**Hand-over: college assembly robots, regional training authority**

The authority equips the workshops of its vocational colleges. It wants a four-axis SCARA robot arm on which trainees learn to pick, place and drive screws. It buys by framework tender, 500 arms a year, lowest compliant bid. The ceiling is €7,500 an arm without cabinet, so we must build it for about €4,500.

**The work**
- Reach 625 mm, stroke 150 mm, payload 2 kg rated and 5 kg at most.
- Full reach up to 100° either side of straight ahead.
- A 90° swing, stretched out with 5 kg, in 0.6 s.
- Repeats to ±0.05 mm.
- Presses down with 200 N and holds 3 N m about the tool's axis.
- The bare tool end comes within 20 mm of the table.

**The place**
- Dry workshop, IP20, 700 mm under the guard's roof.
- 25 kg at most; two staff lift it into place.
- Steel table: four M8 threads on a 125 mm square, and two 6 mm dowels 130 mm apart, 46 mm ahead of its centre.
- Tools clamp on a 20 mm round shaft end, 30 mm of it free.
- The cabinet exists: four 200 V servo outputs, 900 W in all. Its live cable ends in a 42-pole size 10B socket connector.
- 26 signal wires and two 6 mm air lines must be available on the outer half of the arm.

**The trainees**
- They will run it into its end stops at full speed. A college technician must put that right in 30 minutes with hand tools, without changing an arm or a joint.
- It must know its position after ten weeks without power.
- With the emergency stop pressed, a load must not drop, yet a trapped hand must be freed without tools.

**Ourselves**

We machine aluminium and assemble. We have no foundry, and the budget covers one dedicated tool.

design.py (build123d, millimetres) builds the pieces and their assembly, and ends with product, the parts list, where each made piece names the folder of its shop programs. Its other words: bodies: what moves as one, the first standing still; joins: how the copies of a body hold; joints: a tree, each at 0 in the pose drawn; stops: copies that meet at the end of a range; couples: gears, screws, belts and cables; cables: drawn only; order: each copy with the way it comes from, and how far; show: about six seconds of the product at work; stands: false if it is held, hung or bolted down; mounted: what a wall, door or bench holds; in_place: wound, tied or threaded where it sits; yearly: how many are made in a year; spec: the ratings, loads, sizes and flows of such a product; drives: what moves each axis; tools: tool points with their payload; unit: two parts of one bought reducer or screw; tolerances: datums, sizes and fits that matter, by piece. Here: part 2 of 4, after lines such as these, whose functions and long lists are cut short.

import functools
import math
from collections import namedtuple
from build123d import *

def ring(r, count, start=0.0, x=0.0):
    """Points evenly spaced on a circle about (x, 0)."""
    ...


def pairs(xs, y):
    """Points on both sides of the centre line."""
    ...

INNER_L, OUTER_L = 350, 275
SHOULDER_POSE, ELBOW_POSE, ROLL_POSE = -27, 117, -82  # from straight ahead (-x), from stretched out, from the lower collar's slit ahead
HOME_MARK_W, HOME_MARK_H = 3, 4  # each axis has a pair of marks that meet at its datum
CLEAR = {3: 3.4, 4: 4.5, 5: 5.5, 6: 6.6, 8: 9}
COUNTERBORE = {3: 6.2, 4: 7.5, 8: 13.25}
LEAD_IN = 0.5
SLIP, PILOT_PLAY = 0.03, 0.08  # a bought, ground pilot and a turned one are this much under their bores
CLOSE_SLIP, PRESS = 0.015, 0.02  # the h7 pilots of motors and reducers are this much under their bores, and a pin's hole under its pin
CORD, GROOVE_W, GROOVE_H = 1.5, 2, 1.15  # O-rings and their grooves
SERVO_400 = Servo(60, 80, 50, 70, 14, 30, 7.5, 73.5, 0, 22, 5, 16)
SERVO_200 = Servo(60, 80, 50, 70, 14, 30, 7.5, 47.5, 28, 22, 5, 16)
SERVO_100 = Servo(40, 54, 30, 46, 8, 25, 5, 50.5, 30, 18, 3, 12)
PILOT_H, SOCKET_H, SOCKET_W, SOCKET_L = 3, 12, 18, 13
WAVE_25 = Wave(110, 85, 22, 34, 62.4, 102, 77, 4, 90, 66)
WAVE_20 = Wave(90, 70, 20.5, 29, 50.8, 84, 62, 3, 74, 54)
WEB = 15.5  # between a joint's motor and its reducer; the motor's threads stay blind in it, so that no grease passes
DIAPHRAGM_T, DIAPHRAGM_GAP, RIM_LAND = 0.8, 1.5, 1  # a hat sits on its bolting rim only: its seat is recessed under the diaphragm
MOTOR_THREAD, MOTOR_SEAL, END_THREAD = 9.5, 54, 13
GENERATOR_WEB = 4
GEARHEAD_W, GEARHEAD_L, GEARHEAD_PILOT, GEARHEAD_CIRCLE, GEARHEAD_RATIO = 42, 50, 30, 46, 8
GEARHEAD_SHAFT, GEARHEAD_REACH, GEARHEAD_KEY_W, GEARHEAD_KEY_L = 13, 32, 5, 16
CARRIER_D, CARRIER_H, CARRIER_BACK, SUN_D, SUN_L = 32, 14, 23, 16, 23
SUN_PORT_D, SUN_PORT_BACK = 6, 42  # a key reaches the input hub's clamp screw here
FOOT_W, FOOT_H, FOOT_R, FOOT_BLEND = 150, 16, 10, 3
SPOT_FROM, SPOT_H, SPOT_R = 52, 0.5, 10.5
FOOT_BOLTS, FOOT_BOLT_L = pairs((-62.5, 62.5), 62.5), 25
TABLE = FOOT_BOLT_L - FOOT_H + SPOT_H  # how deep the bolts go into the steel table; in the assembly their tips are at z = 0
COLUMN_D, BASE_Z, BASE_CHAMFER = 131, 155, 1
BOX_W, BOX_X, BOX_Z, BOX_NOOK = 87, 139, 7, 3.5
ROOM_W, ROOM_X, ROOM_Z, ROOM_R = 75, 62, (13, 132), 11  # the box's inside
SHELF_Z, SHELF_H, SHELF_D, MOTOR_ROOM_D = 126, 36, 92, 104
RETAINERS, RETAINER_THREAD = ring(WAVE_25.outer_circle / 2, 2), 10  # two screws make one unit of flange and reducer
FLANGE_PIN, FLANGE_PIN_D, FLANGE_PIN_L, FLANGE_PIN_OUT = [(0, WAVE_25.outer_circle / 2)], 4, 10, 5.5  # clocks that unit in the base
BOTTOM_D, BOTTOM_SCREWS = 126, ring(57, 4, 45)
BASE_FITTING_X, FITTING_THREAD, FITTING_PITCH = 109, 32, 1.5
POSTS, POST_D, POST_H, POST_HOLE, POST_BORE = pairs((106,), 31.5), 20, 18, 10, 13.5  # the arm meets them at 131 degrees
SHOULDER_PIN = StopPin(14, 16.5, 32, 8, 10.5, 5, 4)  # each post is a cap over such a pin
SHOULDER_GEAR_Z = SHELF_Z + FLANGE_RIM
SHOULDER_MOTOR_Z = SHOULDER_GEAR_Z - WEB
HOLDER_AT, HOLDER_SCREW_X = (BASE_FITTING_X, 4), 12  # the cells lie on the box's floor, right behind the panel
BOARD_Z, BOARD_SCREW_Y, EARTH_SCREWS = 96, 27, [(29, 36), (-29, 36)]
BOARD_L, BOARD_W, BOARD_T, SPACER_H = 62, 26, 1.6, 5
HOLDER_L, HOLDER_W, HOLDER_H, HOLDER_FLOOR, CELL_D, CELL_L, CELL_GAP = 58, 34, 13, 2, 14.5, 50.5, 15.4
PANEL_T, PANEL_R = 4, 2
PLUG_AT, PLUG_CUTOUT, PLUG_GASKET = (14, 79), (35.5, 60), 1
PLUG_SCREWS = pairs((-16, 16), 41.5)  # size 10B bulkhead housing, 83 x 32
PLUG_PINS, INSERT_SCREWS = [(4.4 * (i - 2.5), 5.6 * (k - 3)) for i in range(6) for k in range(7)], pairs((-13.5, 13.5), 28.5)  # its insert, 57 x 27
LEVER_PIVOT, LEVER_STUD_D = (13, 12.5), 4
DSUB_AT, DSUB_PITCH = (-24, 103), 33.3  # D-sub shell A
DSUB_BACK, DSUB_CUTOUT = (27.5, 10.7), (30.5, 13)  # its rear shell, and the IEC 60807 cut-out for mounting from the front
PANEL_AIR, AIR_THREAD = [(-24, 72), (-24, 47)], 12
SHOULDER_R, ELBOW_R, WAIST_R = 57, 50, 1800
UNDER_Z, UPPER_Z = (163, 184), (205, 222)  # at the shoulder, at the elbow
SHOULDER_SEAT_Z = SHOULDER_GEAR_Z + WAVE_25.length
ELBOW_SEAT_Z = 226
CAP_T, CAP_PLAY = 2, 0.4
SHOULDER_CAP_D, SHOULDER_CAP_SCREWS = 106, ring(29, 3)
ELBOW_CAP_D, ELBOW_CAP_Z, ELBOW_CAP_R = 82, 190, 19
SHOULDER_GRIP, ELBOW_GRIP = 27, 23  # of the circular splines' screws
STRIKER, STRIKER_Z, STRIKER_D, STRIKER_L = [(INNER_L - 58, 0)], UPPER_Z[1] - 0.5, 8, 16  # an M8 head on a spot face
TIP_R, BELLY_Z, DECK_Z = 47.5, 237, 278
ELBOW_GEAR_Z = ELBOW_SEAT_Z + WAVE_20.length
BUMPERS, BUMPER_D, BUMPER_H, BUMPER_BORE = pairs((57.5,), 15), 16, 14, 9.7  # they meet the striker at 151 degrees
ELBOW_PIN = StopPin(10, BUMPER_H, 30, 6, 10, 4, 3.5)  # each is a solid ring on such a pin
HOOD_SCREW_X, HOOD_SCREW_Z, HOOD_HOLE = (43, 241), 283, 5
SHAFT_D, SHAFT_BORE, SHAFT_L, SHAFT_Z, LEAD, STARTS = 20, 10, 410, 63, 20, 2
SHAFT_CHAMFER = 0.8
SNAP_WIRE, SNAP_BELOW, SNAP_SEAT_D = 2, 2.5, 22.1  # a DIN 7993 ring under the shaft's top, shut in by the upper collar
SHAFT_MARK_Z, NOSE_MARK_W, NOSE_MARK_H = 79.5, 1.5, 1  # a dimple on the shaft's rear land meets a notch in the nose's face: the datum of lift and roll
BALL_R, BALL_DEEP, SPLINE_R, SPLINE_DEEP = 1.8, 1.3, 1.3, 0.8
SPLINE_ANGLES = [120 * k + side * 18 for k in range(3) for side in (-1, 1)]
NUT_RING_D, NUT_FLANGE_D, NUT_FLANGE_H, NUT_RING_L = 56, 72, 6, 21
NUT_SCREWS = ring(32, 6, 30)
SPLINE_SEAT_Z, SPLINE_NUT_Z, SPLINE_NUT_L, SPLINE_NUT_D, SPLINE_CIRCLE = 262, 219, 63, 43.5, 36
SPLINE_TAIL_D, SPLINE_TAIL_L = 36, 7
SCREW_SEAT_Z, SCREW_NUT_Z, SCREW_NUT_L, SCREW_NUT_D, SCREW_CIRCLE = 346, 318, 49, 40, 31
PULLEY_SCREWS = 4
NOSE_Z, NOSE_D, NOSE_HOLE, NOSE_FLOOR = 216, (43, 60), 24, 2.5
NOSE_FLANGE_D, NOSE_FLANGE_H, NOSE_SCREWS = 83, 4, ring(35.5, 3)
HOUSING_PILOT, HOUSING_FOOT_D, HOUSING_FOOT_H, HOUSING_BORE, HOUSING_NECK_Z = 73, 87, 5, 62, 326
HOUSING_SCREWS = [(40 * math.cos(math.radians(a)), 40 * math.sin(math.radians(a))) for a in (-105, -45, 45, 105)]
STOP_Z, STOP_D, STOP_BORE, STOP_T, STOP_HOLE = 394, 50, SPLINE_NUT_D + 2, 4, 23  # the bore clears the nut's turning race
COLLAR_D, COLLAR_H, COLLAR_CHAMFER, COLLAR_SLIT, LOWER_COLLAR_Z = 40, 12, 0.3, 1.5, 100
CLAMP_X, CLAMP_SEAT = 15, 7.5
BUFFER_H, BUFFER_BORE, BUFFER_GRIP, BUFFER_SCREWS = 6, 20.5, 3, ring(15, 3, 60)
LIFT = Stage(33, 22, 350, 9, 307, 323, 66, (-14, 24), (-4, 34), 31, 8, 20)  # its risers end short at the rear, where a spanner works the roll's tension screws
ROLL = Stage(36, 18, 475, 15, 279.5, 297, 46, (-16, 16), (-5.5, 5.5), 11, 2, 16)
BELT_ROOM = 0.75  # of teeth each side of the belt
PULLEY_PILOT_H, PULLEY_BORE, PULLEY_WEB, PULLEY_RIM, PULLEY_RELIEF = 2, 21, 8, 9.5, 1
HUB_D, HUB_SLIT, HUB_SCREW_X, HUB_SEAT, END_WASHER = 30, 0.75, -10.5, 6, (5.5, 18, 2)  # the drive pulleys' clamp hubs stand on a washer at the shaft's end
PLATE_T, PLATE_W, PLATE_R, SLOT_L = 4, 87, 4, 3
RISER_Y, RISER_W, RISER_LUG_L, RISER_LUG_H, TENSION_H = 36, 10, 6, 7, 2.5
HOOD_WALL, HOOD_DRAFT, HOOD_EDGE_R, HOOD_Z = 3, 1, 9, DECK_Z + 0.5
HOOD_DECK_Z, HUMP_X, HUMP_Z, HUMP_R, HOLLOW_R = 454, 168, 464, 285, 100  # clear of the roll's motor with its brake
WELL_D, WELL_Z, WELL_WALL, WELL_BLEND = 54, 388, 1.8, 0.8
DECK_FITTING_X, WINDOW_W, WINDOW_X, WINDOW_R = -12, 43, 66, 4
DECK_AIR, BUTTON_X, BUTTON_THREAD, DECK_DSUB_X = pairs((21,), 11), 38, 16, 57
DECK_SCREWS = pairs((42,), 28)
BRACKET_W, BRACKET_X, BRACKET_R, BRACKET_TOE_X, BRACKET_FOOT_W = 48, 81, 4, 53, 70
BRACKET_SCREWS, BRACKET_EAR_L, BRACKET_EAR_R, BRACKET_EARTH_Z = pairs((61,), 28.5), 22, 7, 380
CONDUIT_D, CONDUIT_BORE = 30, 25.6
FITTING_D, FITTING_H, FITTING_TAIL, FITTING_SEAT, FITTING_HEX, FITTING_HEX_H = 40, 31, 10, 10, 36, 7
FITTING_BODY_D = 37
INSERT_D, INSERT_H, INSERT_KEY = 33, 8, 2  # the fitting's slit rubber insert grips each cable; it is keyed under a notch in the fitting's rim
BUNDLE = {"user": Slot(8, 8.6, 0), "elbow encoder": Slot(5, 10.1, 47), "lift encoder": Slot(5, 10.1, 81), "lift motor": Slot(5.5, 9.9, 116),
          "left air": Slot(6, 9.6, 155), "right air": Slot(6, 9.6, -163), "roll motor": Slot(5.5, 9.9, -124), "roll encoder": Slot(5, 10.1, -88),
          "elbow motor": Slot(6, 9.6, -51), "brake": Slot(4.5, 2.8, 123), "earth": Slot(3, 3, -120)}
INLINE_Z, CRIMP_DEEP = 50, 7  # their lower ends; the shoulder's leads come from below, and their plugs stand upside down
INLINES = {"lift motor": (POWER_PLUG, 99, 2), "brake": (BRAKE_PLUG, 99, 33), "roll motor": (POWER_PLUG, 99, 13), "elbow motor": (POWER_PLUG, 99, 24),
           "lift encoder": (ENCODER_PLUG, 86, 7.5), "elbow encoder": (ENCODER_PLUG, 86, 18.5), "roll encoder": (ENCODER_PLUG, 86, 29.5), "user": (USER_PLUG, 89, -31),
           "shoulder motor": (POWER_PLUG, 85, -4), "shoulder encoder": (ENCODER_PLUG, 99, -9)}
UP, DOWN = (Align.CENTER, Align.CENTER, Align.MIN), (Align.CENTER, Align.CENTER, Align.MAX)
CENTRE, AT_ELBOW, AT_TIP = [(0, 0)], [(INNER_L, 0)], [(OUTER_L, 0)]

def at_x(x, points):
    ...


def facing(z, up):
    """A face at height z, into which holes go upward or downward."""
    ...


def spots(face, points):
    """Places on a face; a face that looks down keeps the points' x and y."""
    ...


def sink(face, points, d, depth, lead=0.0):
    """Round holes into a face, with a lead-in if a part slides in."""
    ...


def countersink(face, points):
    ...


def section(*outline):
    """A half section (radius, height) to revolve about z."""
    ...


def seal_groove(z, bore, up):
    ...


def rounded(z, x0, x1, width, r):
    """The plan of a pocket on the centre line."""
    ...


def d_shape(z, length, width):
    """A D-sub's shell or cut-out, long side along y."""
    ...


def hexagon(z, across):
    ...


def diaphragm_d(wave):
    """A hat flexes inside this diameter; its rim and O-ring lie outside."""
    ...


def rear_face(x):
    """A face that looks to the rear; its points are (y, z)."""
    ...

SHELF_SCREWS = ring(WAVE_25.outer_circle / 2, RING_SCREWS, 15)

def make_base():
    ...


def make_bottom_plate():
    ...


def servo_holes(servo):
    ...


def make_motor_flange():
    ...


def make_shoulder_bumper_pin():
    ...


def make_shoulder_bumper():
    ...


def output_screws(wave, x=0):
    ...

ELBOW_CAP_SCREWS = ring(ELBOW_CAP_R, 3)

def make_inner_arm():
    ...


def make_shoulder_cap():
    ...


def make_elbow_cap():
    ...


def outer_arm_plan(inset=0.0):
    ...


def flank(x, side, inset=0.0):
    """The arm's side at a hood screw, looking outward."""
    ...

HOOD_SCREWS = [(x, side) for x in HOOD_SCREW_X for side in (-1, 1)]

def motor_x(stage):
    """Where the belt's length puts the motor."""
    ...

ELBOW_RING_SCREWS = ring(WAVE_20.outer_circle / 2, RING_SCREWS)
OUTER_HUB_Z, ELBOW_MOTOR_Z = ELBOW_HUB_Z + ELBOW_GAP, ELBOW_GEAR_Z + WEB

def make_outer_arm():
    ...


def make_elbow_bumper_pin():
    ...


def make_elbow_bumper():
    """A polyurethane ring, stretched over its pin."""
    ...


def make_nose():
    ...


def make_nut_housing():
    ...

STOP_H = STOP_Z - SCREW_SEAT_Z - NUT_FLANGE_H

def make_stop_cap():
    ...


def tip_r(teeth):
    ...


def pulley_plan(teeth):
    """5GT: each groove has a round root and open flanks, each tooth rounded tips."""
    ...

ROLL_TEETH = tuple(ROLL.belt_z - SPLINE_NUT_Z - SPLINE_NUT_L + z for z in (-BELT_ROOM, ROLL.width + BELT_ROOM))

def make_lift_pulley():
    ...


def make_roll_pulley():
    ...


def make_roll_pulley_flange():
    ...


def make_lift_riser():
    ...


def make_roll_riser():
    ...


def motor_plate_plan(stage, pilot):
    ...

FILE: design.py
GEARHEAD_SCREWS = ring(GEARHEAD_CIRCLE / 2, 4, 45)


def make_lift_motor_plate():
    with BuildPart() as p:
        extrude(motor_plate_plan(LIFT, SERVO_200.pilot), PLATE_T)
        sink(facing(PLATE_T, False), servo_holes(SERVO_200), 4, PLATE_T)
    return p.part


def make_roll_motor_plate():
    with BuildPart() as p:
        extrude(motor_plate_plan(ROLL, GEARHEAD_PILOT), PLATE_T)
        sink(facing(0, True), GEARHEAD_SCREWS, CLEAR[4], PLATE_T)
        countersink(facing(0, True), GEARHEAD_SCREWS)
    return p.part


BRACKET_Z = HOOD_DECK_Z - HOOD_WALL
BRACKET_BEND_X = BRACKET_X - PLATE_T - BRACKET_R
DECK_JACK_SCREWS = pairs((DECK_DSUB_X,), DSUB_PITCH / 2)


def bracket_top_plan():
    """The deck bracket's top, up to its bend."""
    with BuildSketch() as s:
        with Locations((DECK_FITTING_X, 0)):
            Circle(BRACKET_W / 2)
            Rectangle(BRACKET_BEND_X - DECK_FITTING_X, BRACKET_W, align=(Align.MIN, Align.CENTER))
        add(rounded(0, DECK_SCREWS[0][0] - BRACKET_EAR_L / 2, DECK_SCREWS[0][0] + BRACKET_EAR_L / 2, BRACKET_FOOT_W, BRACKET_EAR_R))
        with Locations((DECK_FITTING_X, 0)):
            Circle(FITTING_THREAD / 2 + 0.15, mode=Mode.SUBTRACT)
        with Locations(*DECK_AIR):
            Circle(AIR_THREAD / 2 + 0.15, mode=Mode.SUBTRACT)
        with Locations((BUTTON_X, 0)):
            Circle(BUTTON_THREAD / 2 + 0.15, mode=Mode.SUBTRACT)
        with Locations((DECK_DSUB_X, 0)):
            add(d_shape(0, *DSUB_CUTOUT), mode=Mode.SUBTRACT)
    return s.sketch


def bracket_foot_plan():
    """Its foot, up to the lower bend."""
    with BuildSketch() as s:
        add(rounded(0, BRACKET_TOE_X, BRACKET_BEND_X - PLATE_T, BRACKET_FOOT_W, PLATE_R))
        with Locations((BRACKET_BEND_X, 0)):
            Rectangle(2 * PLATE_T, BRACKET_W, align=(Align.MAX, Align.CENTER))
        with Locations(*BRACKET_SCREWS):
            Circle(CLEAR[5] / 2, mode=Mode.SUBTRACT)
    return s.sketch


def make_deck_bracket():
    height, outer = BRACKET_Z - DECK_Z, BRACKET_R + PLATE_T
    with BuildPart() as p:
        with BuildSketch(Plane.XZ):
            with Locations((BRACKET_BEND_X, height / 2)):
                SlotOverall(height, 2 * outer, rotation=90)
                SlotOverall(height - 2 * PLATE_T, 2 * BRACKET_R, rotation=90, mode=Mode.SUBTRACT)
                Rectangle(outer, height, align=(Align.MIN, Align.CENTER), mode=Mode.INTERSECT)
        extrude(amount=BRACKET_W / 2, both=True)
        extrude(bracket_foot_plan(), PLATE_T)
        extrude(Pos(Z=height - PLATE_T) * bracket_top_plan(), PLATE_T)
        sink(facing(height, False), DECK_SCREWS, 4, PLATE_T)
        sink(facing(height, False), DECK_JACK_SCREWS, 3, PLATE_T)
        sink(rear_face(BRACKET_X), [(0, BRACKET_EARTH_Z - DECK_Z)], 4, PLATE_T)
    return p.part


# ================================================================ hood
@functools.cache
def hood_body(wall):
    """The hood's outside (wall = 0) or the room in it."""
    hump, front = Vector(HUMP_X, HUMP_Z - HUMP_R), OUTER_L + TIP_R + 10
    rise = HOOD_DECK_Z + HOLLOW_R - hump.Y
    hollow = Vector(HUMP_X - math.sqrt((HUMP_R + HOLLOW_R) ** 2 - rise**2), HOOD_DECK_Z + HOLLOW_R)
    turn = hump + (hollow - hump).normalized() * (HUMP_R - wall)
    end = (front, hump.Y + math.sqrt((HUMP_R - wall) ** 2 - (front - HUMP_X) ** 2))
    deck = HOOD_DECK_Z - wall
    with BuildPart() as p:
        extrude(Pos(Z=HOOD_Z) * outer_arm_plan(wall), HUMP_Z + 5 - HOOD_Z, taper=HOOD_DRAFT)
        with BuildSketch(Plane.XZ):
            with BuildLine():
                Polyline(end, (front, DECK_Z - 5), (-ELBOW_R - 5, DECK_Z - 5), (-ELBOW_R - 5, deck), (hollow.X, deck))
                TangentArc((hollow.X, deck), turn, tangent=(1, 0))
                ThreePointArc(turn, (HUMP_X, HUMP_Z - wall), end)
            make_face()
        extrude(amount=ELBOW_R + 5, both=True, mode=Mode.INTERSECT)
        fillet(p.edges().filter_by(lambda e: e.bounding_box().min.Z > DECK_Z + 50 and e.bounding_box().size.X > 1), HOOD_EDGE_R - wall)
    return p.part


def well(wall):
    """The well for the upper collar: its opening (wall = 0) or its outside."""
    r, h = WELL_D / 2 + wall, HUMP_Z - WELL_Z
    return Pos(OUTER_L, 0, WELL_Z) * Solid.make_cone(r, r + h * math.tan(math.radians(HOOD_DRAFT)), h)


def deck_openings():
    """The window round the fittings and two screw holes."""
    with BuildSketch(Plane.XY.offset(BRACKET_Z)) as s:
        add(rounded(0, DECK_FITTING_X - WINDOW_R, WINDOW_X, WINDOW_W, WINDOW_R))
        with Locations((DECK_FITTING_X, 0)):
            Circle(WINDOW_W / 2)
        with Locations(*DECK_SCREWS):
            Circle(CLEAR[4] / 2 + 0.25)
    return extrude(s.sketch, HOOD_WALL)


def hood_room():
    """What the mould's core forms."""
    with BuildPart() as p:
        add(hood_body(HOOD_WALL))
        add(well(WELL_WALL), mode=Mode.SUBTRACT)
        fillet(p.edges(Select.NEW).filter_by(lambda e: e.bounding_box().size.X > 1), WELL_BLEND)
    return p.part


def make_hood():
    outside, room, openings = hood_body(0), hood_room(), deck_openings()
    with BuildPart() as p:
        add(outside)
        add(room, mode=Mode.SUBTRACT)
        add([well(0), openings], mode=Mode.SUBTRACT)
        for x, side in HOOD_SCREWS:
            sink(flank(x, side), CENTRE, HOOD_HOLE, HOOD_WALL + 1)
    return p.part


# ================================================================ shaft, collars
SNAP_SEAT_H = SNAP_BELOW + SNAP_WIRE / 2


def make_collar():
    """z = 0 is its top, with the snap ring's recess."""
    r, bore, seat, c = COLLAR_D / 2, SHAFT_D / 2, SNAP_SEAT_D / 2, COLLAR_CHAMFER
    across = Plane((CLAMP_X, 0, COLLAR_H / 2), x_dir=(1, 0, 0), z_dir=(0, -1, 0))
    with BuildPart() as p:
        revolve(section((seat + c, 0), (r - c, 0), (r, c), (r, COLLAR_H - c), (r - c, COLLAR_H), (bore + c, COLLAR_H), (bore, COLLAR_H - c), (bore, SNAP_SEAT_H), (seat, SNAP_SEAT_H), (seat, c)), Axis.Z)
        Box(r + 1, COLLAR_SLIT, COLLAR_H, align=(Align.MIN, Align.CENTER, Align.MIN), mode=Mode.SUBTRACT)
        sink(across.offset(r), CENTRE, COUNTERBORE[4], r - CLAMP_SEAT)
        sink(across.offset(r), CENTRE, CLEAR[4], r)
        sink(across, CENTRE, 4, r)
        sink(facing(COLLAR_H, False), BUFFER_SCREWS, 3, COLLAR_H)
    return p.part


def make_buffer():
    with BuildPart() as p:
        revolve(section((BUFFER_BORE / 2, 0), (COLLAR_D / 2, 0), (COLLAR_D / 2, BUFFER_H), (BUFFER_BORE / 2, BUFFER_H)), Axis.Z)
        sink(facing(BUFFER_H, False), BUFFER_SCREWS, CLEAR[3], BUFFER_H)
        sink(facing(BUFFER_H, False), BUFFER_SCREWS, COUNTERBORE[3], BUFFER_H - BUFFER_GRIP)
    return p.part


def spline_tracks():
    return [ring(SHAFT_D / 2 - SPLINE_DEEP + SPLINE_R, 1, a)[0] for a in SPLINE_ANGLES]


def make_shaft():
    """Hollow, with two helical and six straight ball grooves; one pitch is stacked to its length, between two chamfered ends."""
    pitch, track = LEAD / STARTS, SHAFT_D / 2 - BALL_DEEP + BALL_R
    helix = Helix(LEAD, LEAD, track, center=(0, 0, -pitch / 2))
    groove = sweep(Plane(helix @ 0, z_dir=helix % 0) * Circle(BALL_R), helix, is_frenet=True)
    with BuildPart() as turn:
        Cylinder(SHAFT_D / 2, pitch, align=UP)
        with PolarLocations(0, STARTS, 10):
            add(groove, mode=Mode.SUBTRACT)
        sink(facing(pitch, False), spline_tracks(), 2 * SPLINE_R, pitch)
        sink(facing(pitch, False), CENTRE, SHAFT_BORE, pitch)
    r, c, count = SHAFT_D / 2, SHAFT_CHAMFER, round(SHAFT_L / pitch)
    with BuildPart() as tip:
        add(turn.part)
        revolve(section((r - c - 1, -1), (r + 1, -1), (r + 1, c + 1)), Axis.Z, mode=Mode.SUBTRACT)
    with BuildPart() as top:
        add(turn.part)
        revolve(section((r - c - 1, pitch + 1), (r + 1, pitch + 1), (r + 1, pitch - c - 1)), Axis.Z, mode=Mode.SUBTRACT)
        with Locations((0, 0, pitch - SNAP_BELOW)):
            Torus(r, SNAP_WIRE / 2 + 0.02, mode=Mode.SUBTRACT)
    with BuildPart() as p:
        add(tip.solid().fuse(*[Pos(Z=k * pitch) * turn.solid() for k in range(1, count - 1)], Pos(Z=SHAFT_L - pitch) * top.solid(), glue=True, tol=0.001))
        with Locations(Plane((-r, 0, SHAFT_MARK_Z), z_dir=(1, 0, 0))):
            Cone(HOME_MARK_W, 0, HOME_MARK_W, mode=Mode.SUBTRACT)
    return p.part


def make_nut_bearing():
    """The flanged outer ring of a nut's support bearing; z = 0 is the flange's seat."""
    bore, r, flange = SPLINE_NUT_D / 2 + 2.05, (NUT_RING_D - SLIP / 2) / 2, NUT_FLANGE_D / 2
    with BuildPart() as p:
        revolve(section((bore - 2, -NUT_RING_L), (r - LEAD_IN, -NUT_RING_L), (r, LEAD_IN - NUT_RING_L), (r, 0), (flange, 0), (flange, NUT_FLANGE_H), (bore - 2, NUT_FLANGE_H),
                        (bore - 2, 2.05), (bore, 2.05), (bore, 3.95 - NUT_RING_L), (bore - 2, 3.95 - NUT_RING_L)), Axis.Z)
        sink(facing(NUT_FLANGE_H, False), NUT_SCREWS, CLEAR[4], NUT_FLANGE_H)
    return p.part


def nut_race():
    """What a nut runs on in its support bearing."""
    r = SPLINE_NUT_D / 2
    return section((SHAFT_D / 2 + 1, -NUT_RING_L), (r, -NUT_RING_L), (r, 4 - NUT_RING_L), (r + 2, 4 - NUT_RING_L), (r + 2, 2), (r, 2), (r, NUT_FLANGE_H), (SHAFT_D / 2 + 1, NUT_FLANGE_H))


def make_spline_nut():
    low, high = SPLINE_NUT_Z - SPLINE_SEAT_Z, SPLINE_NUT_Z + SPLINE_NUT_L - SPLINE_SEAT_Z
    bore, r, tail = SHAFT_D / 2 + 0.03, (SPLINE_NUT_D - SLIP) / 2, SPLINE_TAIL_D / 2
    with BuildPart() as p:
        revolve(section((bore, low), (tail, low), (tail, low + SPLINE_TAIL_L), (r, low + SPLINE_TAIL_L), (r, high), (bore, high)), Axis.Z)
        revolve(nut_race(), Axis.Z)
        with Locations(*[(x, y, low) for x, y in spline_tracks()]):
            Cylinder(SPLINE_R - 0.03, SPLINE_NUT_L, align=UP)  # rows of balls
        sink(facing(high, False), ring(SPLINE_CIRCLE / 2, PULLEY_SCREWS), 5, 10)
    return p.part


def make_screw_nut():
    low, high = SCREW_NUT_Z - SCREW_SEAT_Z, SCREW_NUT_Z + SCREW_NUT_L - SCREW_SEAT_Z
    bore, r = SHAFT_D / 2 + 0.03, (SCREW_NUT_D - SLIP) / 2
    with BuildPart() as p:
        revolve(section((bore, low), (r, low), (r, high), (bore, high)), Axis.Z)
        revolve(nut_race(), Axis.Z)
        sink(facing(low, True), ring(SCREW_CIRCLE / 2, PULLEY_SCREWS), 5, 10)
    return p.part


# ================================================================ bought drives
def servo_length(servo):
    return servo.stator + servo.brake + servo.encoder


def servo_body(servo, z, length):
    """A length of a servo's body, with a channel at each corner for the screws."""
    with BuildSketch(Plane.XY.offset(z - length)) as s:
        Rectangle(servo.frame, servo.frame)
        Circle(servo.corner / 2, mode=Mode.INTERSECT)
        with PolarLocations(servo.circle / 2 + 5, 4, 45):
            SlotCenterToCenter(10, 9, mode=Mode.SUBTRACT)
    return s.sketch


def socket_heights(servo):
    """Power, brake and encoder socket, on the motor's +x side."""
    return -servo.stator + SOCKET_L / 2 + 2, -servo.stator - servo.brake / 2, -servo_length(servo) + servo.encoder / 2


def socket(servo, z):
    with Locations((servo.frame / 2, 0, z)):
        Box(SOCKET_H, SOCKET_W, SOCKET_L, align=(Align.MIN, Align.CENTER, Align.CENTER))


def make_servo_stator(servo):
    """z = 0 is the mounting face, the shaft points up."""
    with BuildPart() as p:
        with BuildSketch():
            Rectangle(servo.frame, servo.frame)
            Circle(servo.corner / 2, mode=Mode.INTERSECT)
        extrude(amount=-servo.flange)
        extrude(servo_body(servo, 0, servo.stator), servo.stator)
        Cylinder((servo.pilot - CLOSE_SLIP) / 2, PILOT_H, align=UP)
        socket(servo, socket_heights(servo)[0])
        sink(facing(0, False), servo_holes(servo), CLEAR[4], servo.flange)
        sink(facing(PILOT_H, False), CENTRE, servo.shaft + 0.1, PILOT_H + servo.stator)
        sink(facing(-11.9, False), CENTRE, servo.frame / 2 + 1, servo.stator - 21.8)
    return p.part


def make_servo_brake(servo):
    with BuildPart() as p:
        extrude(servo_body(servo, -servo.stator, servo.brake), servo.brake)
        socket(servo, socket_heights(servo)[1])
        sink(facing(-servo.stator, False), CENTRE, servo.shaft + 0.1, servo.brake)
        sink(facing(-servo.stator - 5.8, False), CENTRE, 23 * servo.frame / 30, 3.4)
    return p.part


def make_servo_encoder(servo):
    top = -servo.stator - servo.brake
    with BuildPart() as p:
        extrude(servo_body(servo, top, servo.encoder), servo.encoder)
        socket(servo, socket_heights(servo)[2])
        sink(facing(top, False), CENTRE, 0.6 * servo.frame, servo.encoder - 8)
    return p.part


def key_plan(width, length):
    """A round-ended key or its seat, along z, seen from +x."""
    with BuildSketch(Plane.YZ) as s:
        SlotOverall(length, width, rotation=90)
    return s.sketch


def key_place(shaft, reach, width, length):
    """The floor of a shaft's key seat, DIN 6885."""
    return Pos(shaft / 2 - 0.6 * width, 0, reach - 2 - length / 2)


def make_key(width, length):
    with BuildPart() as p:
        extrude(key_plan(width, length), width)
    return p.part


def keyway(shaft, width, z, length):
    with Locations((0, 0, z)):
        Cylinder(shaft / 2 + 0.01, length, align=UP, mode=Mode.SUBTRACT)
        Box(shaft / 2 + 0.4 * width + 0.2, width + 0.02, length, align=(Align.MIN, Align.CENTER, Align.MIN), mode=Mode.SUBTRACT)


def make_servo_rotor(servo):
    """Shaft, magnets, brake disc and code disc."""
    end = -servo.stator - servo.brake - 6
    with BuildPart() as p:
        with Locations((0, 0, end)):
            Cylinder(servo.shaft / 2, servo.reach - end, align=UP)
            Cylinder(0.27 * servo.frame, 1, align=UP)
        chamfer(p.edges().group_by(Axis.Z)[-1], LEAD_IN)
        with Locations((0, 0, -12)):
            Cylinder(servo.frame / 4, servo.stator - 22, align=DOWN)
        if servo.brake:
            with Locations((0, 0, -servo.stator - 6)):
                Cylinder(11 * servo.frame / 30, 3, align=DOWN)
        extrude(key_place(servo.shaft, servo.reach, servo.key_w, servo.key_l) * key_plan(servo.key_w, servo.key_l), servo.key_w, mode=Mode.SUBTRACT)
        if servo is not SERVO_100:
            sink(facing(servo.reach, False), CENTRE, 5, END_THREAD)
    return p.part


def ring_screws(wave):
    return SHELF_SCREWS if wave is WAVE_25 else ELBOW_RING_SCREWS


def make_flexspline(wave):
    """The hat: z = 0 is its flange's face, toward the motor."""
    r, flex, rim = (wave.outside - CLOSE_SLIP) / 2, wave.flex / 2, diaphragm_d(wave) / 2
    with BuildPart() as p:
        revolve(section((flex - 0.8, 0), (r - LEAD_IN, 0), (r, LEAD_IN), (r, 3), (rim, 3), (rim, DIAPHRAGM_T), (flex, DIAPHRAGM_T), (flex, wave.length - 1), (flex - 0.8, wave.length - 1)), Axis.Z)
        sink(facing(0, True), ring_screws(wave), CLEAR[wave.screw], 3)
        if wave is WAVE_25:
            sink(facing(0, True), RETAINERS, CLEAR[4], 3)
        else:
            seal_groove(0, wave.big_seal, 1)
    return p.part


def roller_track(wave, gap):
    r, middle = wave.output / 2 + gap, (wave.ring_l + 3) / 2
    return [(r, middle - 3.5), (r + 3.5, middle), (r, middle + 3.5)]


def make_roller_ring(wave):
    """The outer ring of the crossed-roller bearing."""
    r, bore = (wave.outside - CLOSE_SLIP) / 2, wave.output / 2 + 0.05
    with BuildPart() as p:
        revolve(section((bore, 3), (r, 3), (r, wave.ring_l), (bore, wave.ring_l), *roller_track(wave, 0.05)[::-1]), Axis.Z)
        sink(facing(0, True), ring_screws(wave), CLEAR[wave.screw], wave.ring_l)
        if wave is WAVE_25:
            sink(facing(3, True), RETAINERS, 4, RETAINER_THREAD)
    return p.part


def make_circular_spline(wave):
    """With the bearing's inner ring and rollers."""
    r, teeth = (wave.output - SLIP) / 2, wave.flex / 2 + 0.1
    with BuildPart() as p:
        revolve(section((teeth + 2, 4), (r, 4), *roller_track(wave, -SLIP / 2), (r, wave.length - LEAD_IN), (r - LEAD_IN, wave.length), (teeth, wave.length), (teeth, wave.ring_l), (teeth + 2, wave.ring_l)), Axis.Z)
        sink(facing(wave.length, False), output_screws(wave), wave.screw, 10)
        seal_groove(wave.length, wave.small_seal, -1)
    return p.part


def make_wave_generator(wave):
    """Hub, Oldham coupling, cam and flexible bearing, drawn as one; its web is drawn against the motor shaft's end."""
    r, seat, top = wave.flex / 2 - 0.9, SERVO_400.reach - WEB, wave.length - 2
    with BuildPart() as p:
        revolve(section((0, 1), (13, 1), (13, top - 8), (r, top - 8), (r, top), (0, top)), Axis.Z)
        keyway(SERVO_400.shaft, SERVO_400.key_w, 0, seat)
        sink(facing(top, False), CENTRE, CLEAR[5], top)
        sink(facing(top, False), CENTRE, 14, top - seat - GENERATOR_WEB)
    return p.part


def make_gearhead():
    """z = 0 is its output face, the shaft points up, as on a motor."""
    with BuildPart() as p:
        extrude(rounded(-GEARHEAD_L, -GEARHEAD_W / 2, GEARHEAD_W / 2, GEARHEAD_W, 3), GEARHEAD_L)
        sink(rear_face(GEARHEAD_W / 2), [(0, -SUN_PORT_BACK)], SUN_PORT_D, GEARHEAD_W / 2)
        Cylinder((GEARHEAD_PILOT - SLIP) / 2, PILOT_H, align=UP)
        sink(facing(0, False), GEARHEAD_SCREWS, 4, 8)
        sink(facing(PILOT_H, False), CENTRE, GEARHEAD_SHAFT + 0.1, GEARHEAD_L)
        sink(facing(CARRIER_H - CARRIER_BACK + 0.1, False), CENTRE, CARRIER_D + 0.1, CARRIER_H + 0.2)
        sink(facing(-GEARHEAD_L, True), CENTRE, SERVO_100.pilot, PILOT_H + 0.5)
        sink(facing(-GEARHEAD_L, True), CENTRE, SUN_D + 0.1, GEARHEAD_L - CARRIER_BACK)
        sink(facing(-GEARHEAD_L, True), servo_holes(SERVO_100), 4, 12.5)
    return p.part


def make_gearhead_output():
    """Planet carrier and shaft."""
    with BuildPart() as p:
        with Locations((0, 0, -CARRIER_BACK)):
            Cylinder(CARRIER_D / 2, CARRIER_H, align=UP)
            Cylinder(GEARHEAD_SHAFT / 2, GEARHEAD_REACH + CARRIER_BACK, align=UP)
        chamfer(p.edges().group_by(Axis.Z)[-1], LEAD_IN)
        extrude(key_place(GEARHEAD_SHAFT, GEARHEAD_REACH, GEARHEAD_KEY_W, GEARHEAD_KEY_L) * key_plan(GEARHEAD_KEY_W, GEARHEAD_KEY_L), GEARHEAD_KEY_W, mode=Mode.SUBTRACT)
        sink(facing(GEARHEAD_REACH, False), CENTRE, 5, END_THREAD)
    return p.part


def make_sun_gear():
    """The gearhead's input hub; its clamp ring is left out"""
    with BuildPart() as p:
        with Locations((0, 0, -CARRIER_BACK - 0.1)):
            Cylinder(SUN_D / 2, SUN_L, align=DOWN)
        keyway(SERVO_100.shaft, SERVO_100.key_w, -GEARHEAD_L, SERVO_100.reach)
    return p.part


def belt_middle(stage):
    """From the drive's mounting face."""
    return stage.plate_z + PLATE_T - stage.belt_z - stage.width / 2


def hub_ring(stage, reach):
    """Where a drive pulley's clamp ring begins and ends, from the belt's middle."""
    return stage.width / 2 + BELT_ROOM + 1 + HUB_SLIT, reach - belt_middle(stage)


def hub_screw(stage, reach):
    """The seat of its clamp screw's head."""
    return Plane((HUB_SCREW_X, HUB_SEAT, sum(hub_ring(stage, reach)) / 2), x_dir=(1, 0, 0), z_dir=(0, 1, 0))


def make_motor_pulley(stage, shaft, reach, key_w):
    """Flanged and keyed, with a slit clamp hub that ends flush with the shaft; z = 0 is the belt's middle."""
    r, half, teeth, end = tip_r(stage.small), stage.width / 2 + BELT_ROOM, pulley_plan(stage.small), hub_ring(stage, reach)[1]
    seat, behind = hub_screw(stage, reach), (Align.MAX, Align.CENTER, Align.MIN)
    with BuildPart() as p:
        extrude(teeth, half, both=True)
        with Locations((0, 0, half + 0.5), (0, 0, -half - 0.5)):
            Cylinder(r + 2.5, 1)
        with Locations((0, 0, half + 1)):
            Cylinder(HUB_D / 2, end - half - 1, align=UP)
            Box(HUB_D, 2 * HUB_D, HUB_SLIT, align=behind, mode=Mode.SUBTRACT)
            Box(HUB_D, HUB_SLIT, end, align=behind, mode=Mode.SUBTRACT)
        keyway(shaft, key_w, -half - 1, end + half + 1)
        sink(seat.offset(HUB_D), CENTRE, COUNTERBORE[3], HUB_D)
        sink(seat, CENTRE, CLEAR[3], HUB_SEAT)
        sink(seat, CENTRE, 3, HUB_D)
    return p.part

def make_belt(stage):
    """The belt's back, from the shaft's axis; its teeth lie in the grooves."""
    def loop(thick):
        big, small, span = tip_r(stage.big) + thick, tip_r(stage.small) + thick, OUTER_L - motor_x(stage)
        out = Vector((small - big) / span, math.sqrt(1 - ((big - small) / span) ** 2))
        a, b = out * big, Vector(-span, 0) + out * small
        with BuildLine() as line:
            ThreePointArc((a.X, -a.Y), (big, 0), a)
            Line(a, b)
            ThreePointArc(b, (-span - small, 0), (b.X, -b.Y))
            Line((b.X, -b.Y), (a.X, -a.Y))
        return Face(line.wire())

    back = loop(1.6) - loop(0.02)
    with BuildPart() as p:
        extrude(back, stage.width, dir=(0, 0, 1))
    return p.part


# ================================================================ bought fittings
def make_plug_housing():
    """Size 10B bulkhead housing; z = 0 lies on the panel."""
    with BuildPart() as p:
        extrude(rounded(PLUG_GASKET, -21.5, 21.5, 93, 4), 4 - PLUG_GASKET)
        extrude(rounded(4, -21.5, 21.5, 70, 5), 14)
        with Locations(*[(0, side * LEVER_PIVOT[0], LEVER_PIVOT[1]) for side in (-1, 1)]):
            Cylinder(LEVER_STUD_D / 2, 50.5, rotation=(0, 90, 0))  # the levers' studs
        extrude(rounded(0, -17.3, 17.3, 58, 2), 18, mode=Mode.SUBTRACT)
        extrude(rounded(16, -17.3, 17.3, 65, 2), 2, mode=Mode.SUBTRACT)
        with spots(facing(16, False), INSERT_SCREWS):
            Box(8, 6, 6, align=DOWN)  # lugs for the insert
        sink(facing(16, False), INSERT_SCREWS, 3, 6)
        sink(facing(4, False), PLUG_SCREWS, CLEAR[4], 4)
    return p.part


def make_plug_gasket():
    """Between housing and panel."""
    with BuildPart() as p:
        extrude(rounded(0, -22, 22, 94, 4), PLUG_GASKET)
        extrude(rounded(0, -17.3, 17.3, 58, 2), PLUG_GASKET, mode=Mode.SUBTRACT)
        sink(facing(PLUG_GASKET, False), PLUG_SCREWS, CLEAR[4], PLUG_GASKET)
    return p.part


def make_plug_seal():
    """On the housing's rim."""
    with BuildPart() as p:
        extrude(rounded(18, -21, 21, 69.5, 5), 4)
        extrude(rounded(18, -17.3, 17.3, 65, 2), 4, mode=Mode.SUBTRACT)
    return p.part


def make_plug_insert():
    """The robot is the load, so it has the pins; they stand in a collar."""
    with BuildPart() as p:
        extrude(rounded(-10, -17.2, 17.2, 57.8, 2), 26)
        extrude(rounded(16, -17.2, 17.2, 64.8, 2), 6)
        extrude(rounded(22, -17.2, 17.2, 48, 2), 8)
        extrude(rounded(21, -15.2, 15.2, 44, 1), 9, mode=Mode.SUBTRACT)
        with spots(facing(21, False), PLUG_PINS):
            Cylinder(0.8, 8, align=UP)
        with spots(facing(16, False), INSERT_SCREWS):
            Box(8.2, 6.2, 26, align=DOWN, mode=Mode.SUBTRACT)
        sink(facing(22, False), INSERT_SCREWS, CLEAR[3], 6)
    return p.part


def make_insert_screw():
    """Captive, with a slotted head."""
    with BuildPart() as p:
        revolve(section(*shank(3, 10), (1.5, 0), (2.75, 0), (2.75, 1.6), (2.25, 2.1), (0, 2.1)), Axis.Z)
        with Locations((0, 0, 2.1)):
            Box(6, 0.8, 1, align=DOWN, mode=Mode.SUBTRACT)
    return p.part


def make_plug_lever():
    with BuildPart() as p:
        with BuildSketch(Plane.YZ):
            with BuildLine():
                ThreePointArc((12, 19), (7, 12), (14, 6.5))
                Polyline((14, 6.5), (37.5, 8), (37.5, 15))
                ThreePointArc((37.5, 15), (34, 28), (25, 39))
                ThreePointArc((25, 39), (20.5, 37.5), (21.5, 33))
                ThreePointArc((21.5, 33), (24, 21), (12, 19))
            make_face()
        extrude(amount=24, both=True)
        with Locations((0, *LEVER_PIVOT)):
            Cylinder(4, 50.5, rotation=(0, 90, 0))
            Cylinder(LEVER_STUD_D / 2 + 0.02, 50.5, rotation=(0, 90, 0), mode=Mode.SUBTRACT)
        with Locations((0, 23.5, 35.5)):
            Cylinder(3.8, 53, rotation=(0, 90, 0))  # rollers
        with Locations((0, 29, 15)):
            Cylinder(1.25, 50, rotation=(0, 90, 0), mode=Mode.SUBTRACT)  # eyes for a locking wire
        Box(43, 70, 80, mode=Mode.SUBTRACT)
        with Locations((0, 36, 15)):
            Box(43, 10, 20, align=UP, mode=Mode.SUBTRACT)
        with BuildSketch(Plane.YZ):
            Polygon((36, 11), (47, 12), (52, 9), (53, 11), (47.5, 14.5), (36, 14), align=None)
        extrude(amount=10, both=True)  # thumb tab
    return p.part


def make_dsub():
    """DA-26 socket, long side along y."""
    with BuildPart() as p:
        extrude(rounded(0, -6.25, 6.25, 39.2, 1.5), 1)
        extrude(d_shape(-10, *DSUB_BACK), 10)
        extrude(d_shape(1, 24.7, 7.9), 6)
        sink(facing(1, False), pairs((0,), DSUB_PITCH / 2), CLEAR[3], 1)
        sink(facing(7, False), [(row * 1.98, 2.29 * (k - (n - 1) / 2)) for row, n in ((1, 9), (0, 9), (-1, 8)) for k in range(n)], 1, 4)
    return p.part


def make_jack_screw():
    with BuildPart() as p:
        extrude(hexagon(0, 5), 5)
        Cylinder(1.5, 6, align=DOWN)
        sink(facing(5, False), CENTRE, 2.8, 4)
    return p.part


def make_air_bulkhead():
    with BuildPart() as p:
        extrude(hexagon(0, 14), 3)
        sink(facing(3, False), CENTRE, 10, 3)
        revolve(section((3.05, -15), (5, -15), (5, -12), (6, -12), (6, 10.5), (4.5, 10.5), (4.5, 12), (5.5, 12), (5.5, 13.5), (3.05, 13.5), (3.05, 1), (2, 1), (2, -2), (3.05, -2)), Axis.Z)
    return p.part


def make_panel_nut(thread, across, height):
    with BuildPart() as p:
        extrude(hexagon(0, across), height)
        sink(facing(height, False), CENTRE, thread, height)
    return p.part


def make_button():
    with BuildPart() as p:
        revolve(section((0, -24), (6, -24), (6, -12), (BUTTON_THREAD / 2, -12), (BUTTON_THREAD / 2, 0), (9, 0), (9, 7), (0, 7)), Axis.Z)
    return p.part


def make_button_cap():
    with BuildPart() as p:
        with Locations((0, 0, 7)):
            Cylinder(7.5, 3, align=UP)
        fillet(p.edges().group_by(Axis.Z)[-1], 1)
    return p.part


def insert_key(z):
    with BuildSketch(Plane.XY.offset(z)) as s:
        with Locations((INSERT_D / 2, 0)):
            Rectangle(INSERT_KEY, INSERT_KEY)
    return s.sketch


def make_conduit_fitting():
    r, body, bore, mouth, thread = FITTING_D / 2, FITTING_BODY_D / 2, CONDUIT_BORE / 2, CONDUIT_D / 2 + 0.5, FITTING_THREAD / 2
    with BuildPart() as p:
        revolve(section((bore, -FITTING_TAIL), (thread, -FITTING_TAIL), (thread, 0), (r, 0), (r, FITTING_HEX_H), (body, FITTING_HEX_H), (body, FITTING_H - 4), (r, FITTING_H - 4), (r, FITTING_H - 1),
                        (r - 1, FITTING_H), (mouth + 0.5, FITTING_H), (mouth, FITTING_H - 1), (mouth, FITTING_SEAT), (bore, FITTING_SEAT)), Axis.Z)
        sink(facing(FITTING_SEAT, False), CENTRE, INSERT_D, INSERT_H)
        extrude(insert_key(FITTING_SEAT - INSERT_H), INSERT_H, mode=Mode.SUBTRACT)
        with Locations((r, 0, FITTING_H)):
            Box(INSERT_KEY, INSERT_KEY, 4, align=DOWN, mode=Mode.SUBTRACT)  # the notch over the key
        with PolarLocations(FITTING_HEX / 2, 6, 30):
            Box(r, FITTING_D, FITTING_HEX_H, align=(Align.MIN, Align.CENTER, Align.MIN), mode=Mode.SUBTRACT)  # spanner flats
        with Locations((0, 0, 18)):
            with PolarLocations(body, 3, 100):
                Box(4, 11, 9, mode=Mode.SUBTRACT)  # windows of the locking claws
            for start in (22, 34, 46, 58):
                with PolarLocations(body, 3, start):
                    Box(1.6, 1.8, 12, mode=Mode.SUBTRACT)  # grip grooves
    return p.part


def make_fitting_insert():
    with BuildPart() as p:
        Cylinder(INSERT_D / 2, INSERT_H)
        extrude(insert_key(-INSERT_H / 2), INSERT_H)
        for slot in BUNDLE.values():
            sink(facing(INSERT_H / 2, False), ring(slot.r, 1, slot.angle), slot.d, INSERT_H)
    return p.part


def inline_nose(kind, play):
    """The plug's nose or its room in the socket; a cut corner keys it."""
    with BuildSketch(Plane.XY.offset(kind.length / 3)) as s:
        Rectangle(kind.x - 2 + play, kind.y - 2 + play)
        chamfer(s.vertices().sort_by(Axis((0, 0, 0), (1, 1, 0)))[-1], 1.2)
    return s.sketch


def make_inline_socket(kind):
    """z = 0 is its wires' end; the plug comes from above."""
    with BuildPart() as p:
        Box(kind.x, kind.y, 2 * kind.length / 3, align=UP)
        extrude(inline_nose(kind, 0.1), kind.length, mode=Mode.SUBTRACT)
        with Locations((kind.x / 2, 0, 2 * kind.length / 3 - 3)):
            Box(0.8, 3, 3, align=(Align.MIN, Align.CENTER, Align.MIN))  # catch
    return p.part


def make_inline_plug(kind):
    x, mouth = kind.x / 2, 2 * kind.length / 3
    with BuildPart() as p:
        with Locations((0, 0, mouth)):
            Box(kind.x, kind.y, kind.length - mouth, align=UP)
        extrude(inline_nose(kind, 0), kind.length / 3)
        with BuildSketch(Plane.XZ):
            Polygon((x, mouth + 4), (x, mouth + 2), (x + 0.9, mouth + 2), (x + 0.9, mouth - 3.1), (x + 0.1, mouth - 3.1), (x + 0.9, mouth - 5), (x + 1.9, mouth - 5), (x + 1.9, mouth + 4), align=None)
        extrude(amount=1.5, both=True)  # latch
    return p.part


def make_cell_holder():
    with BuildPart() as p:
        Box(HOLDER_L, HOLDER_W, HOLDER_H, align=UP)
        with Locations(*[(0, side * CELL_GAP / 2, HOLDER_FLOOR + CELL_D / 2) for side in (-1, 1)]):
            Cylinder(CELL_D / 2 + 0.02, CELL_L + 0.04, rotation=(0, 90, 0), mode=Mode.SUBTRACT)
        sink(facing(HOLDER_H, False), HOLDER_HOLES, CLEAR[3], HOLDER_H)
        sink(facing(HOLDER_H, False), HOLDER_HOLES, COUNTERBORE[3], HOLDER_H - HOLDER_FLOOR)
    return p.part


def make_cell():
    with BuildPart() as p:
        revolve(section((0, 0), (6.75, 0), (CELL_D / 2, 0.5), (CELL_D / 2, 48.6), (6.75, 49.1), (2.55, 49.1), (2.55, CELL_L), (0, CELL_L)), Axis.Z)
    return p.part


def make_ring_terminal():
    with BuildPart() as p:
        Cylinder(4, 0.8, align=UP)
        with Locations((0, 4.5, 0)):
            Box(4, 3, 0.8, align=UP)
        with Locations((0, 9, 0)):
            Box(4, 7, 4, align=UP)
        sink(facing(0.8, False), CENTRE, 4.3, 0.8)
    return p.part


# ================================================================ standard parts
def make_washer(bore, outside, thick):
    with BuildPart() as p:
        Cylinder(outside / 2, thick, align=UP)
        sink(facing(thick, False), CENTRE, bore, thick)
    return p.part


def make_pin(d, length):
    """ISO 2338."""
    with BuildPart() as p:
        Cylinder(d / 2, length, align=UP)
        chamfer(p.edges().filter_by(GeomType.CIRCLE), 0.1 * d)
    return p.part


def make_snap_ring():
    """DIN 7993 A."""
    with BuildPart() as p:
        with BuildSketch(Plane.XZ):
            with Locations((SHAFT_D / 2, 0)):
                Circle(SNAP_WIRE / 2)
        revolve(axis=Axis.Z, revolution_arc=345)
    return p.part


def make_o_ring(bore):
    with BuildPart() as p:
        Torus((bore + CORD) / 2, CORD / 2)
    return p.part


def shank(d, length):
    tip = min(0.12 * d, 0.6)
    return [(0, -length), (d / 2 - tip, -length), (d / 2, tip - length)]


@functools.cache
def make_cap_screw(d, length):
    """ISO 4762."""
    head, key = {3: (5.5, 2.5), 4: (7, 3), 5: (8.5, 4), 6: (10, 5), 8: (13, 6)}[d]
    with BuildPart() as p:
        revolve(section(*shank(d, length), (d / 2, 0), (head / 2, 0), (head / 2, 0.9 * d), (0.45 * head, d), (0, d)), Axis.Z)
        extrude(hexagon(0.45 * d, key), d, mode=Mode.SUBTRACT)
    return p.part


@functools.cache
def make_button_screw(d, length):
    """ISO 7380."""
    head, key, h = {3: 5.7, 4: 7.6}[d], {3: 2, 4: 2.5}[d], 0.55 * d
    with BuildPart() as p:
        with BuildSketch(Plane.XZ):
            with BuildLine():
                Polyline((0.2 * head, h), (0, h), *shank(d, length), (d / 2, 0), (head / 2, 0), (head / 2, 0.15 * h))
                RadiusArc((head / 2, 0.15 * h), (0.2 * head, h), -0.6 * head)
            make_face()
        revolve(axis=Axis.Z)
        extrude(hexagon(0.35 * h, key), h, mode=Mode.SUBTRACT)
    return p.part


def make_countersunk_screw(length):
    """ISO 10642 M4; z = 0 is the head's top."""
    with BuildPart() as p:
        revolve(section(*shank(4, length), (2, -2.48), (4.48, 0), (0, 0)), Axis.Z)
        extrude(hexagon(-1.5, 2.5), 1.5, mode=Mode.SUBTRACT)
    return p.part


def make_hexagon_screw(length):
    """ISO 4017 M4."""
    with BuildPart() as p:
        revolve(section(*shank(4, length), (2, 0), (0, 0)), Axis.Z)
        extrude(hexagon(0, 7), 2.8)
    return p.part


def make_set_screw(d, length):
    """ISO 4026."""
    with BuildPart() as p:
        revolve(section(*shank(d, length), (d / 2, 0), (0, 0)), Axis.Z)
        extrude(hexagon(-d / 2, d / 2), d, mode=Mode.SUBTRACT)
    return p.part


# ================================================================ places
BASE = Pos(Z=TABLE)
INNER = BASE * Rot(Z=180 + SHOULDER_POSE)
OUTER = INNER * Pos(INNER_L, 0) * Rot(Z=ELBOW_POSE)
TIP = OUTER * Pos(OUTER_L, 0)
SHAFT = TIP * Rot(Z=ROLL_POSE)
FLIP = Rot(X=180)
WALL, PANEL = BASE * rear_face(ROOM_X).location, BASE * rear_face(BOX_X + PANEL_T).location
DECK = OUTER * Pos(Z=BRACKET_Z)
SHOULDER_MOTOR, SHOULDER_GEAR = BASE * Pos(Z=SHOULDER_MOTOR_Z), BASE * Pos(Z=SHOULDER_GEAR_Z)
ELBOW_MOTOR, ELBOW_GEAR = OUTER * Pos(Z=ELBOW_MOTOR_Z) * FLIP, OUTER * Pos(Z=ELBOW_GEAR_Z) * FLIP
ELBOW_OUTPUT = INNER * Pos(INNER_L, 0, ELBOW_GEAR_Z) * FLIP
LIFT_PLATE, ROLL_PLATE = (OUTER * Pos(motor_x(stage), 0, stage.plate_z) for stage in (LIFT, ROLL))
LIFT_MOTOR = LIFT_PLATE * Pos(Z=PLATE_T) * Rot(Z=90) * FLIP
GEARHEAD = ROLL_PLATE * Pos(Z=PLATE_T) * Rot(Z=-90) * FLIP
ROLL_MOTOR = GEARHEAD * Pos(Z=-GEARHEAD_L)
LIFT_DRIVER = LIFT_MOTOR * Pos(Z=belt_middle(LIFT))
ROLL_DRIVER = GEARHEAD * Pos(Z=belt_middle(ROLL))
LIFT_PULLEY, ROLL_PULLEY = TIP * Pos(Z=SCREW_NUT_Z) * FLIP, SHAFT * Pos(Z=SPLINE_NUT_Z + SPLINE_NUT_L)
UPPER_COLLAR, LOWER_COLLAR = TIP * Pos(Z=SHAFT_Z + SHAFT_L) * FLIP, SHAFT * Pos(Z=LOWER_COLLAR_Z + COLLAR_H) * FLIP
BUFFERS = [UPPER_COLLAR * Pos(Z=COLLAR_H), LOWER_COLLAR * FLIP]
FITTINGS = [BASE * Pos(BASE_FITTING_X, 0, BASE_Z), DECK * Pos(DECK_FITTING_X, 0)]
SPAN = FITTINGS[1].position - FITTINGS[0].position
# Over the arch the bundle turns upside down. With the base fitting's notch to the rear and the deck fitting's toward the shaft,
# it has no twist with the arm stretched straight ahead, in the middle of both ranges.
TWIST = 2 * math.degrees(math.atan2(-SPAN.Y, -SPAN.X)) - SHOULDER_POSE - ELBOW_POSE
INSERTS = [place * Pos(Z=FITTING_SEAT - INSERT_H / 2) * turn for place, turn in zip(FITTINGS, (FLIP, Location()))]
PLUG = PANEL * Pos(*PLUG_AT)
DSUBS = [PANEL * Pos(*DSUB_AT), DECK * Pos(DECK_DSUB_X, 0)]
BOARD, HOLDER = WALL * Pos(0, BOARD_Z, SPACER_H), BASE * Pos(*HOLDER_AT, ROOM_Z[0])
EARTHS = [WALL * Pos(*EARTH_SCREWS[0]), OUTER * Pos(BRACKET_X - PLATE_T, 0, BRACKET_EARTH_Z) * Rot(Z=180) * Plane.YZ.location, WALL * Pos(*EARTH_SCREWS[1])]
BOARD_HOLES, HOLDER_HOLES = ([(-y, 0), (y, 0)] for y in (BOARD_SCREW_Y, HOLDER_SCREW_X))
ENCODER_PLUGS, CELL_PLUGS = [(x, 7) for x in (-15, -5, 5, 15)], [(-15, -7), (15, -7)]  # on the battery board


def each(place, points, z, part, flip=False):
    """Copies of a part at points of a place, upright or upside down."""
    return [place * Pos(x, y, z) * Rot(X=180 * flip) * part for x, y in points]


def seal_seat(z, up):
    return Pos(Z=z + up * GROOVE_H / 2)


def servo_key(place, servo):
    return place * key_place(servo.shaft, servo.reach, servo.key_w, servo.key_l)


def tensioners(place, x, part):
    return [place * rear_face(x).location * Pos(side * RISER_Y, TENSION_H) * part for side in (-1, 1)]


def inlines(kind, part):
    turned = Pos(Z=kind.length) * FLIP
    return [BASE * Pos(x, y, INLINE_Z) * (turned if name.startswith("shoulder") else Location()) * part for name, (which, x, y) in INLINES.items() if which is kind]


if __name__ == "__main__":
    stator_400, rotor_400, encoder_400 = make_servo_stator(SERVO_400), make_servo_rotor(SERVO_400), make_servo_encoder(SERVO_400)
    key_5, key_3 = make_key(SERVO_400.key_w, SERVO_400.key_l), make_key(SERVO_100.key_w, SERVO_100.key_l)
    nut_bearing, collar, buffer = make_nut_bearing(), make_collar(), make_buffer()
    lift_riser, roll_riser = make_lift_riser(), make_roll_riser()
    fitting, bulkhead, air_nut, dsub, jack = make_conduit_fitting(), make_air_bulkhead(), make_panel_nut(AIR_THREAD, 14, 4), make_dsub(), make_jack_screw()
    lever, terminal, cell, insert = make_plug_lever(), make_ring_terminal(), make_cell(), make_fitting_insert()
    washer_4, washer_5 = make_washer(4.3, 9, 0.8), make_washer(5.3, 10, 1)
    m4_button, m3_button, m4_sunk = make_button_screw(4, 10), make_button_screw(3, 8), make_countersunk_screw(10)
    end_washer, lock_nut = make_washer(*END_WASHER), make_panel_nut(4, 7, 3.2)
    hub_z = SERVO_400.reach + GENERATOR_WEB
    assembly = Compound(children=[
        BASE * make_base(),  # Base-1
        *each(BASE, FOOT_BOLTS, FOOT_H - SPOT_H, make_cap_screw(8, FOOT_BOLT_L)),  # Foot bolt
        BASE * Pos(Z=BOX_Z - CAP_T) * make_bottom_plate(),  # Bottom plate-1
        *each(BASE, BOTTOM_SCREWS, BOX_Z - CAP_T, m4_button, flip=True),  # Bottom screw
        *each(BASE, POSTS, BASE_Z, make_shoulder_bumper()),  # Shoulder bumper
        *each(BASE, POSTS, BASE_Z - SHOULDER_PIN.sunk, make_shoulder_bumper_pin()),  # Shoulder bumper pin
        SHOULDER_MOTOR * make_motor_flange(),  # Motor flange-1
        *each(BASE, FLANGE_PIN, SHELF_Z - FLANGE_PIN_OUT, make_pin(FLANGE_PIN_D, FLANGE_PIN_L)),  # Flange pin
        *each(BASE, RETAINERS, SHELF_Z + 0.12, make_countersunk_screw(16), flip=True),  # Reducer retaining screw
        SHOULDER_MOTOR * seal_seat(0, 1) * make_o_ring(MOTOR_SEAL),  # Shoulder motor seal-1
        SHOULDER_MOTOR * stator_400,  # Shoulder motor-1
        SHOULDER_MOTOR * rotor_400,  # Shoulder rotor-1
        SHOULDER_MOTOR * encoder_400,  # Shoulder encoder-1
        servo_key(SHOULDER_MOTOR, SERVO_400) * key_5,  # Shoulder key-1
        *each(SHOULDER_MOTOR, servo_holes(SERVO_400), -SERVO_400.flange, make_cap_screw(4, 16), flip=True),  # Shoulder motor screw
        SHOULDER_GEAR * make_flexspline(WAVE_25),  # Shoulder flexspline-1
        SHOULDER_GEAR * make_roller_ring(WAVE_25),  # Shoulder roller bearing-1
        INNER * Pos(Z=SHOULDER_GEAR_Z) * make_circular_spline(WAVE_25),  # Shoulder circular spline-1
        SHOULDER_GEAR * make_wave_generator(WAVE_25),  # Shoulder wave generator-1
        SHOULDER_MOTOR * Pos(Z=hub_z) * washer_5,  # Shoulder hub washer-1
        SHOULDER_MOTOR * Pos(Z=hub_z + 1) * make_cap_screw(5, 16),  # Shoulder hub screw-1
        SHOULDER_GEAR * seal_seat(0, -1) * make_o_ring(WAVE_25.big_seal),  # Shoulder flange seal-1
        SHOULDER_GEAR * seal_seat(WAVE_25.length, -1) * make_o_ring(WAVE_25.small_seal),  # Shoulder output seal-1
        *each(SHOULDER_GEAR, SHELF_SCREWS, WAVE_25.ring_l, make_cap_screw(4, 35)),  # Shoulder ring screw
        INNER * make_inner_arm(),  # Inner arm-1
        *each(INNER, output_screws(WAVE_25), SHOULDER_SEAT_Z + SHOULDER_GRIP, make_cap_screw(4, 35)),  # Shoulder output screw
        INNER * Pos(Z=UPPER_Z[0] - CAP_T) * make_shoulder_cap(),  # Shoulder cap-1
        *each(INNER, SHOULDER_CAP_SCREWS, UPPER_Z[0], m4_button),  # Shoulder cap screw
        *each(INNER, STRIKER, STRIKER_Z, make_cap_screw(STRIKER_D, STRIKER_L)),  # Elbow striker
        *each(INNER, output_screws(WAVE_20, INNER_L), ELBOW_SEAT_Z - ELBOW_GRIP, make_cap_screw(3, 30), flip=True),  # Elbow output screw
        INNER * Pos(INNER_L, 0, ELBOW_CAP_Z - CAP_T) * make_elbow_cap(),  # Elbow cap-1
        *each(INNER, at_x(INNER_L, ELBOW_CAP_SCREWS), ELBOW_CAP_Z - CAP_T, m4_button, flip=True),  # Elbow cap screw
        OUTER * make_outer_arm(),  # Outer arm-1
        ELBOW_MOTOR * seal_seat(0, 1) * make_o_ring(MOTOR_SEAL),  # Elbow motor seal-1
        ELBOW_MOTOR * stator_400,  # Elbow motor-1
        ELBOW_MOTOR * rotor_400,  # Elbow rotor-1
        ELBOW_MOTOR * encoder_400,  # Elbow encoder-1
        servo_key(ELBOW_MOTOR, SERVO_400) * key_5,  # Elbow key-1
        *each(ELBOW_MOTOR, servo_holes(SERVO_400), -SERVO_400.flange, make_cap_screw(4, 16), flip=True),  # Elbow motor screw
        ELBOW_GEAR * make_flexspline(WAVE_20),  # Elbow flexspline-1
        ELBOW_GEAR * make_roller_ring(WAVE_20),  # Elbow roller bearing-1
        ELBOW_OUTPUT * make_circular_spline(WAVE_20),  # Elbow circular spline-1
        ELBOW_GEAR * make_wave_generator(WAVE_20),  # Elbow wave generator-1
        ELBOW_MOTOR * Pos(Z=hub_z) * washer_5,  # Elbow hub washer-1
        ELBOW_MOTOR * Pos(Z=hub_z + 1) * make_cap_screw(5, 16),  # Elbow hub screw-1
        ELBOW_GEAR * seal_seat(0, 1) * make_o_ring(WAVE_20.big_seal),  # Elbow flange seal-1
        ELBOW_GEAR * seal_seat(WAVE_20.length, -1) * make_o_ring(WAVE_20.small_seal),  # Elbow output seal-1
        *each(ELBOW_GEAR, ELBOW_RING_SCREWS, WAVE_20.ring_l, make_cap_screw(3, 30)),  # Elbow ring screw
        *each(OUTER, BUMPERS, BELLY_Z, make_elbow_bumper(), flip=True),  # Elbow bumper
        *each(OUTER, BUMPERS, BELLY_Z + ELBOW_PIN.sunk, make_elbow_bumper_pin(), flip=True),  # Elbow bumper pin
        TIP * Pos(Z=NOSE_Z) * make_nose(),  # Nose-1
        *each(TIP, NOSE_SCREWS, BELLY_Z + 0.12, m4_sunk, flip=True),  # Nose screw
        TIP * Pos(Z=SPLINE_SEAT_Z) * nut_bearing,  # Spline nut bearing-1
        SHAFT * Pos(Z=SPLINE_SEAT_Z) * make_spline_nut(),  # Spline nut-1
        *each(TIP, NUT_SCREWS, SPLINE_SEAT_Z + NUT_FLANGE_H, make_cap_screw(4, 16)),  # Spline flange screw
        ROLL_PULLEY * make_roll_pulley(),  # Roll pulley-1
        ROLL_PULLEY * Pos(Z=ROLL_TEETH[0]) * make_roll_pulley_flange(),  # Roll pulley flange-1
        *each(ROLL_PULLEY, ring(SPLINE_CIRCLE / 2, PULLEY_SCREWS), PULLEY_WEB, make_cap_screw(5, 16)),  # Roll pulley screw
        TIP * Pos(Z=DECK_Z) * make_nut_housing(),  # Nut housing-1
        *each(TIP, HOUSING_SCREWS, DECK_Z + HOUSING_FOOT_H, make_cap_screw(4, 14)),  # Housing screw
        TIP * Pos(Z=SCREW_SEAT_Z) * nut_bearing,  # Screw nut bearing-1
        TIP * Pos(Z=SCREW_SEAT_Z) * make_screw_nut(),  # Screw nut-1
        LIFT_PULLEY * make_lift_pulley(),  # Lift pulley-1
        *each(LIFT_PULLEY, ring(SCREW_CIRCLE / 2, PULLEY_SCREWS), PULLEY_WEB, make_cap_screw(5, 16)),  # Lift pulley screw
        TIP * Pos(Z=STOP_Z - STOP_H) * make_stop_cap(),  # Stop cap-1
        *each(TIP, NUT_SCREWS, STOP_Z - STOP_H + STOP_T, make_cap_screw(4, 20)),  # Stop cap screw
        SHAFT * Pos(Z=SHAFT_Z) * make_shaft(),  # Shaft-1
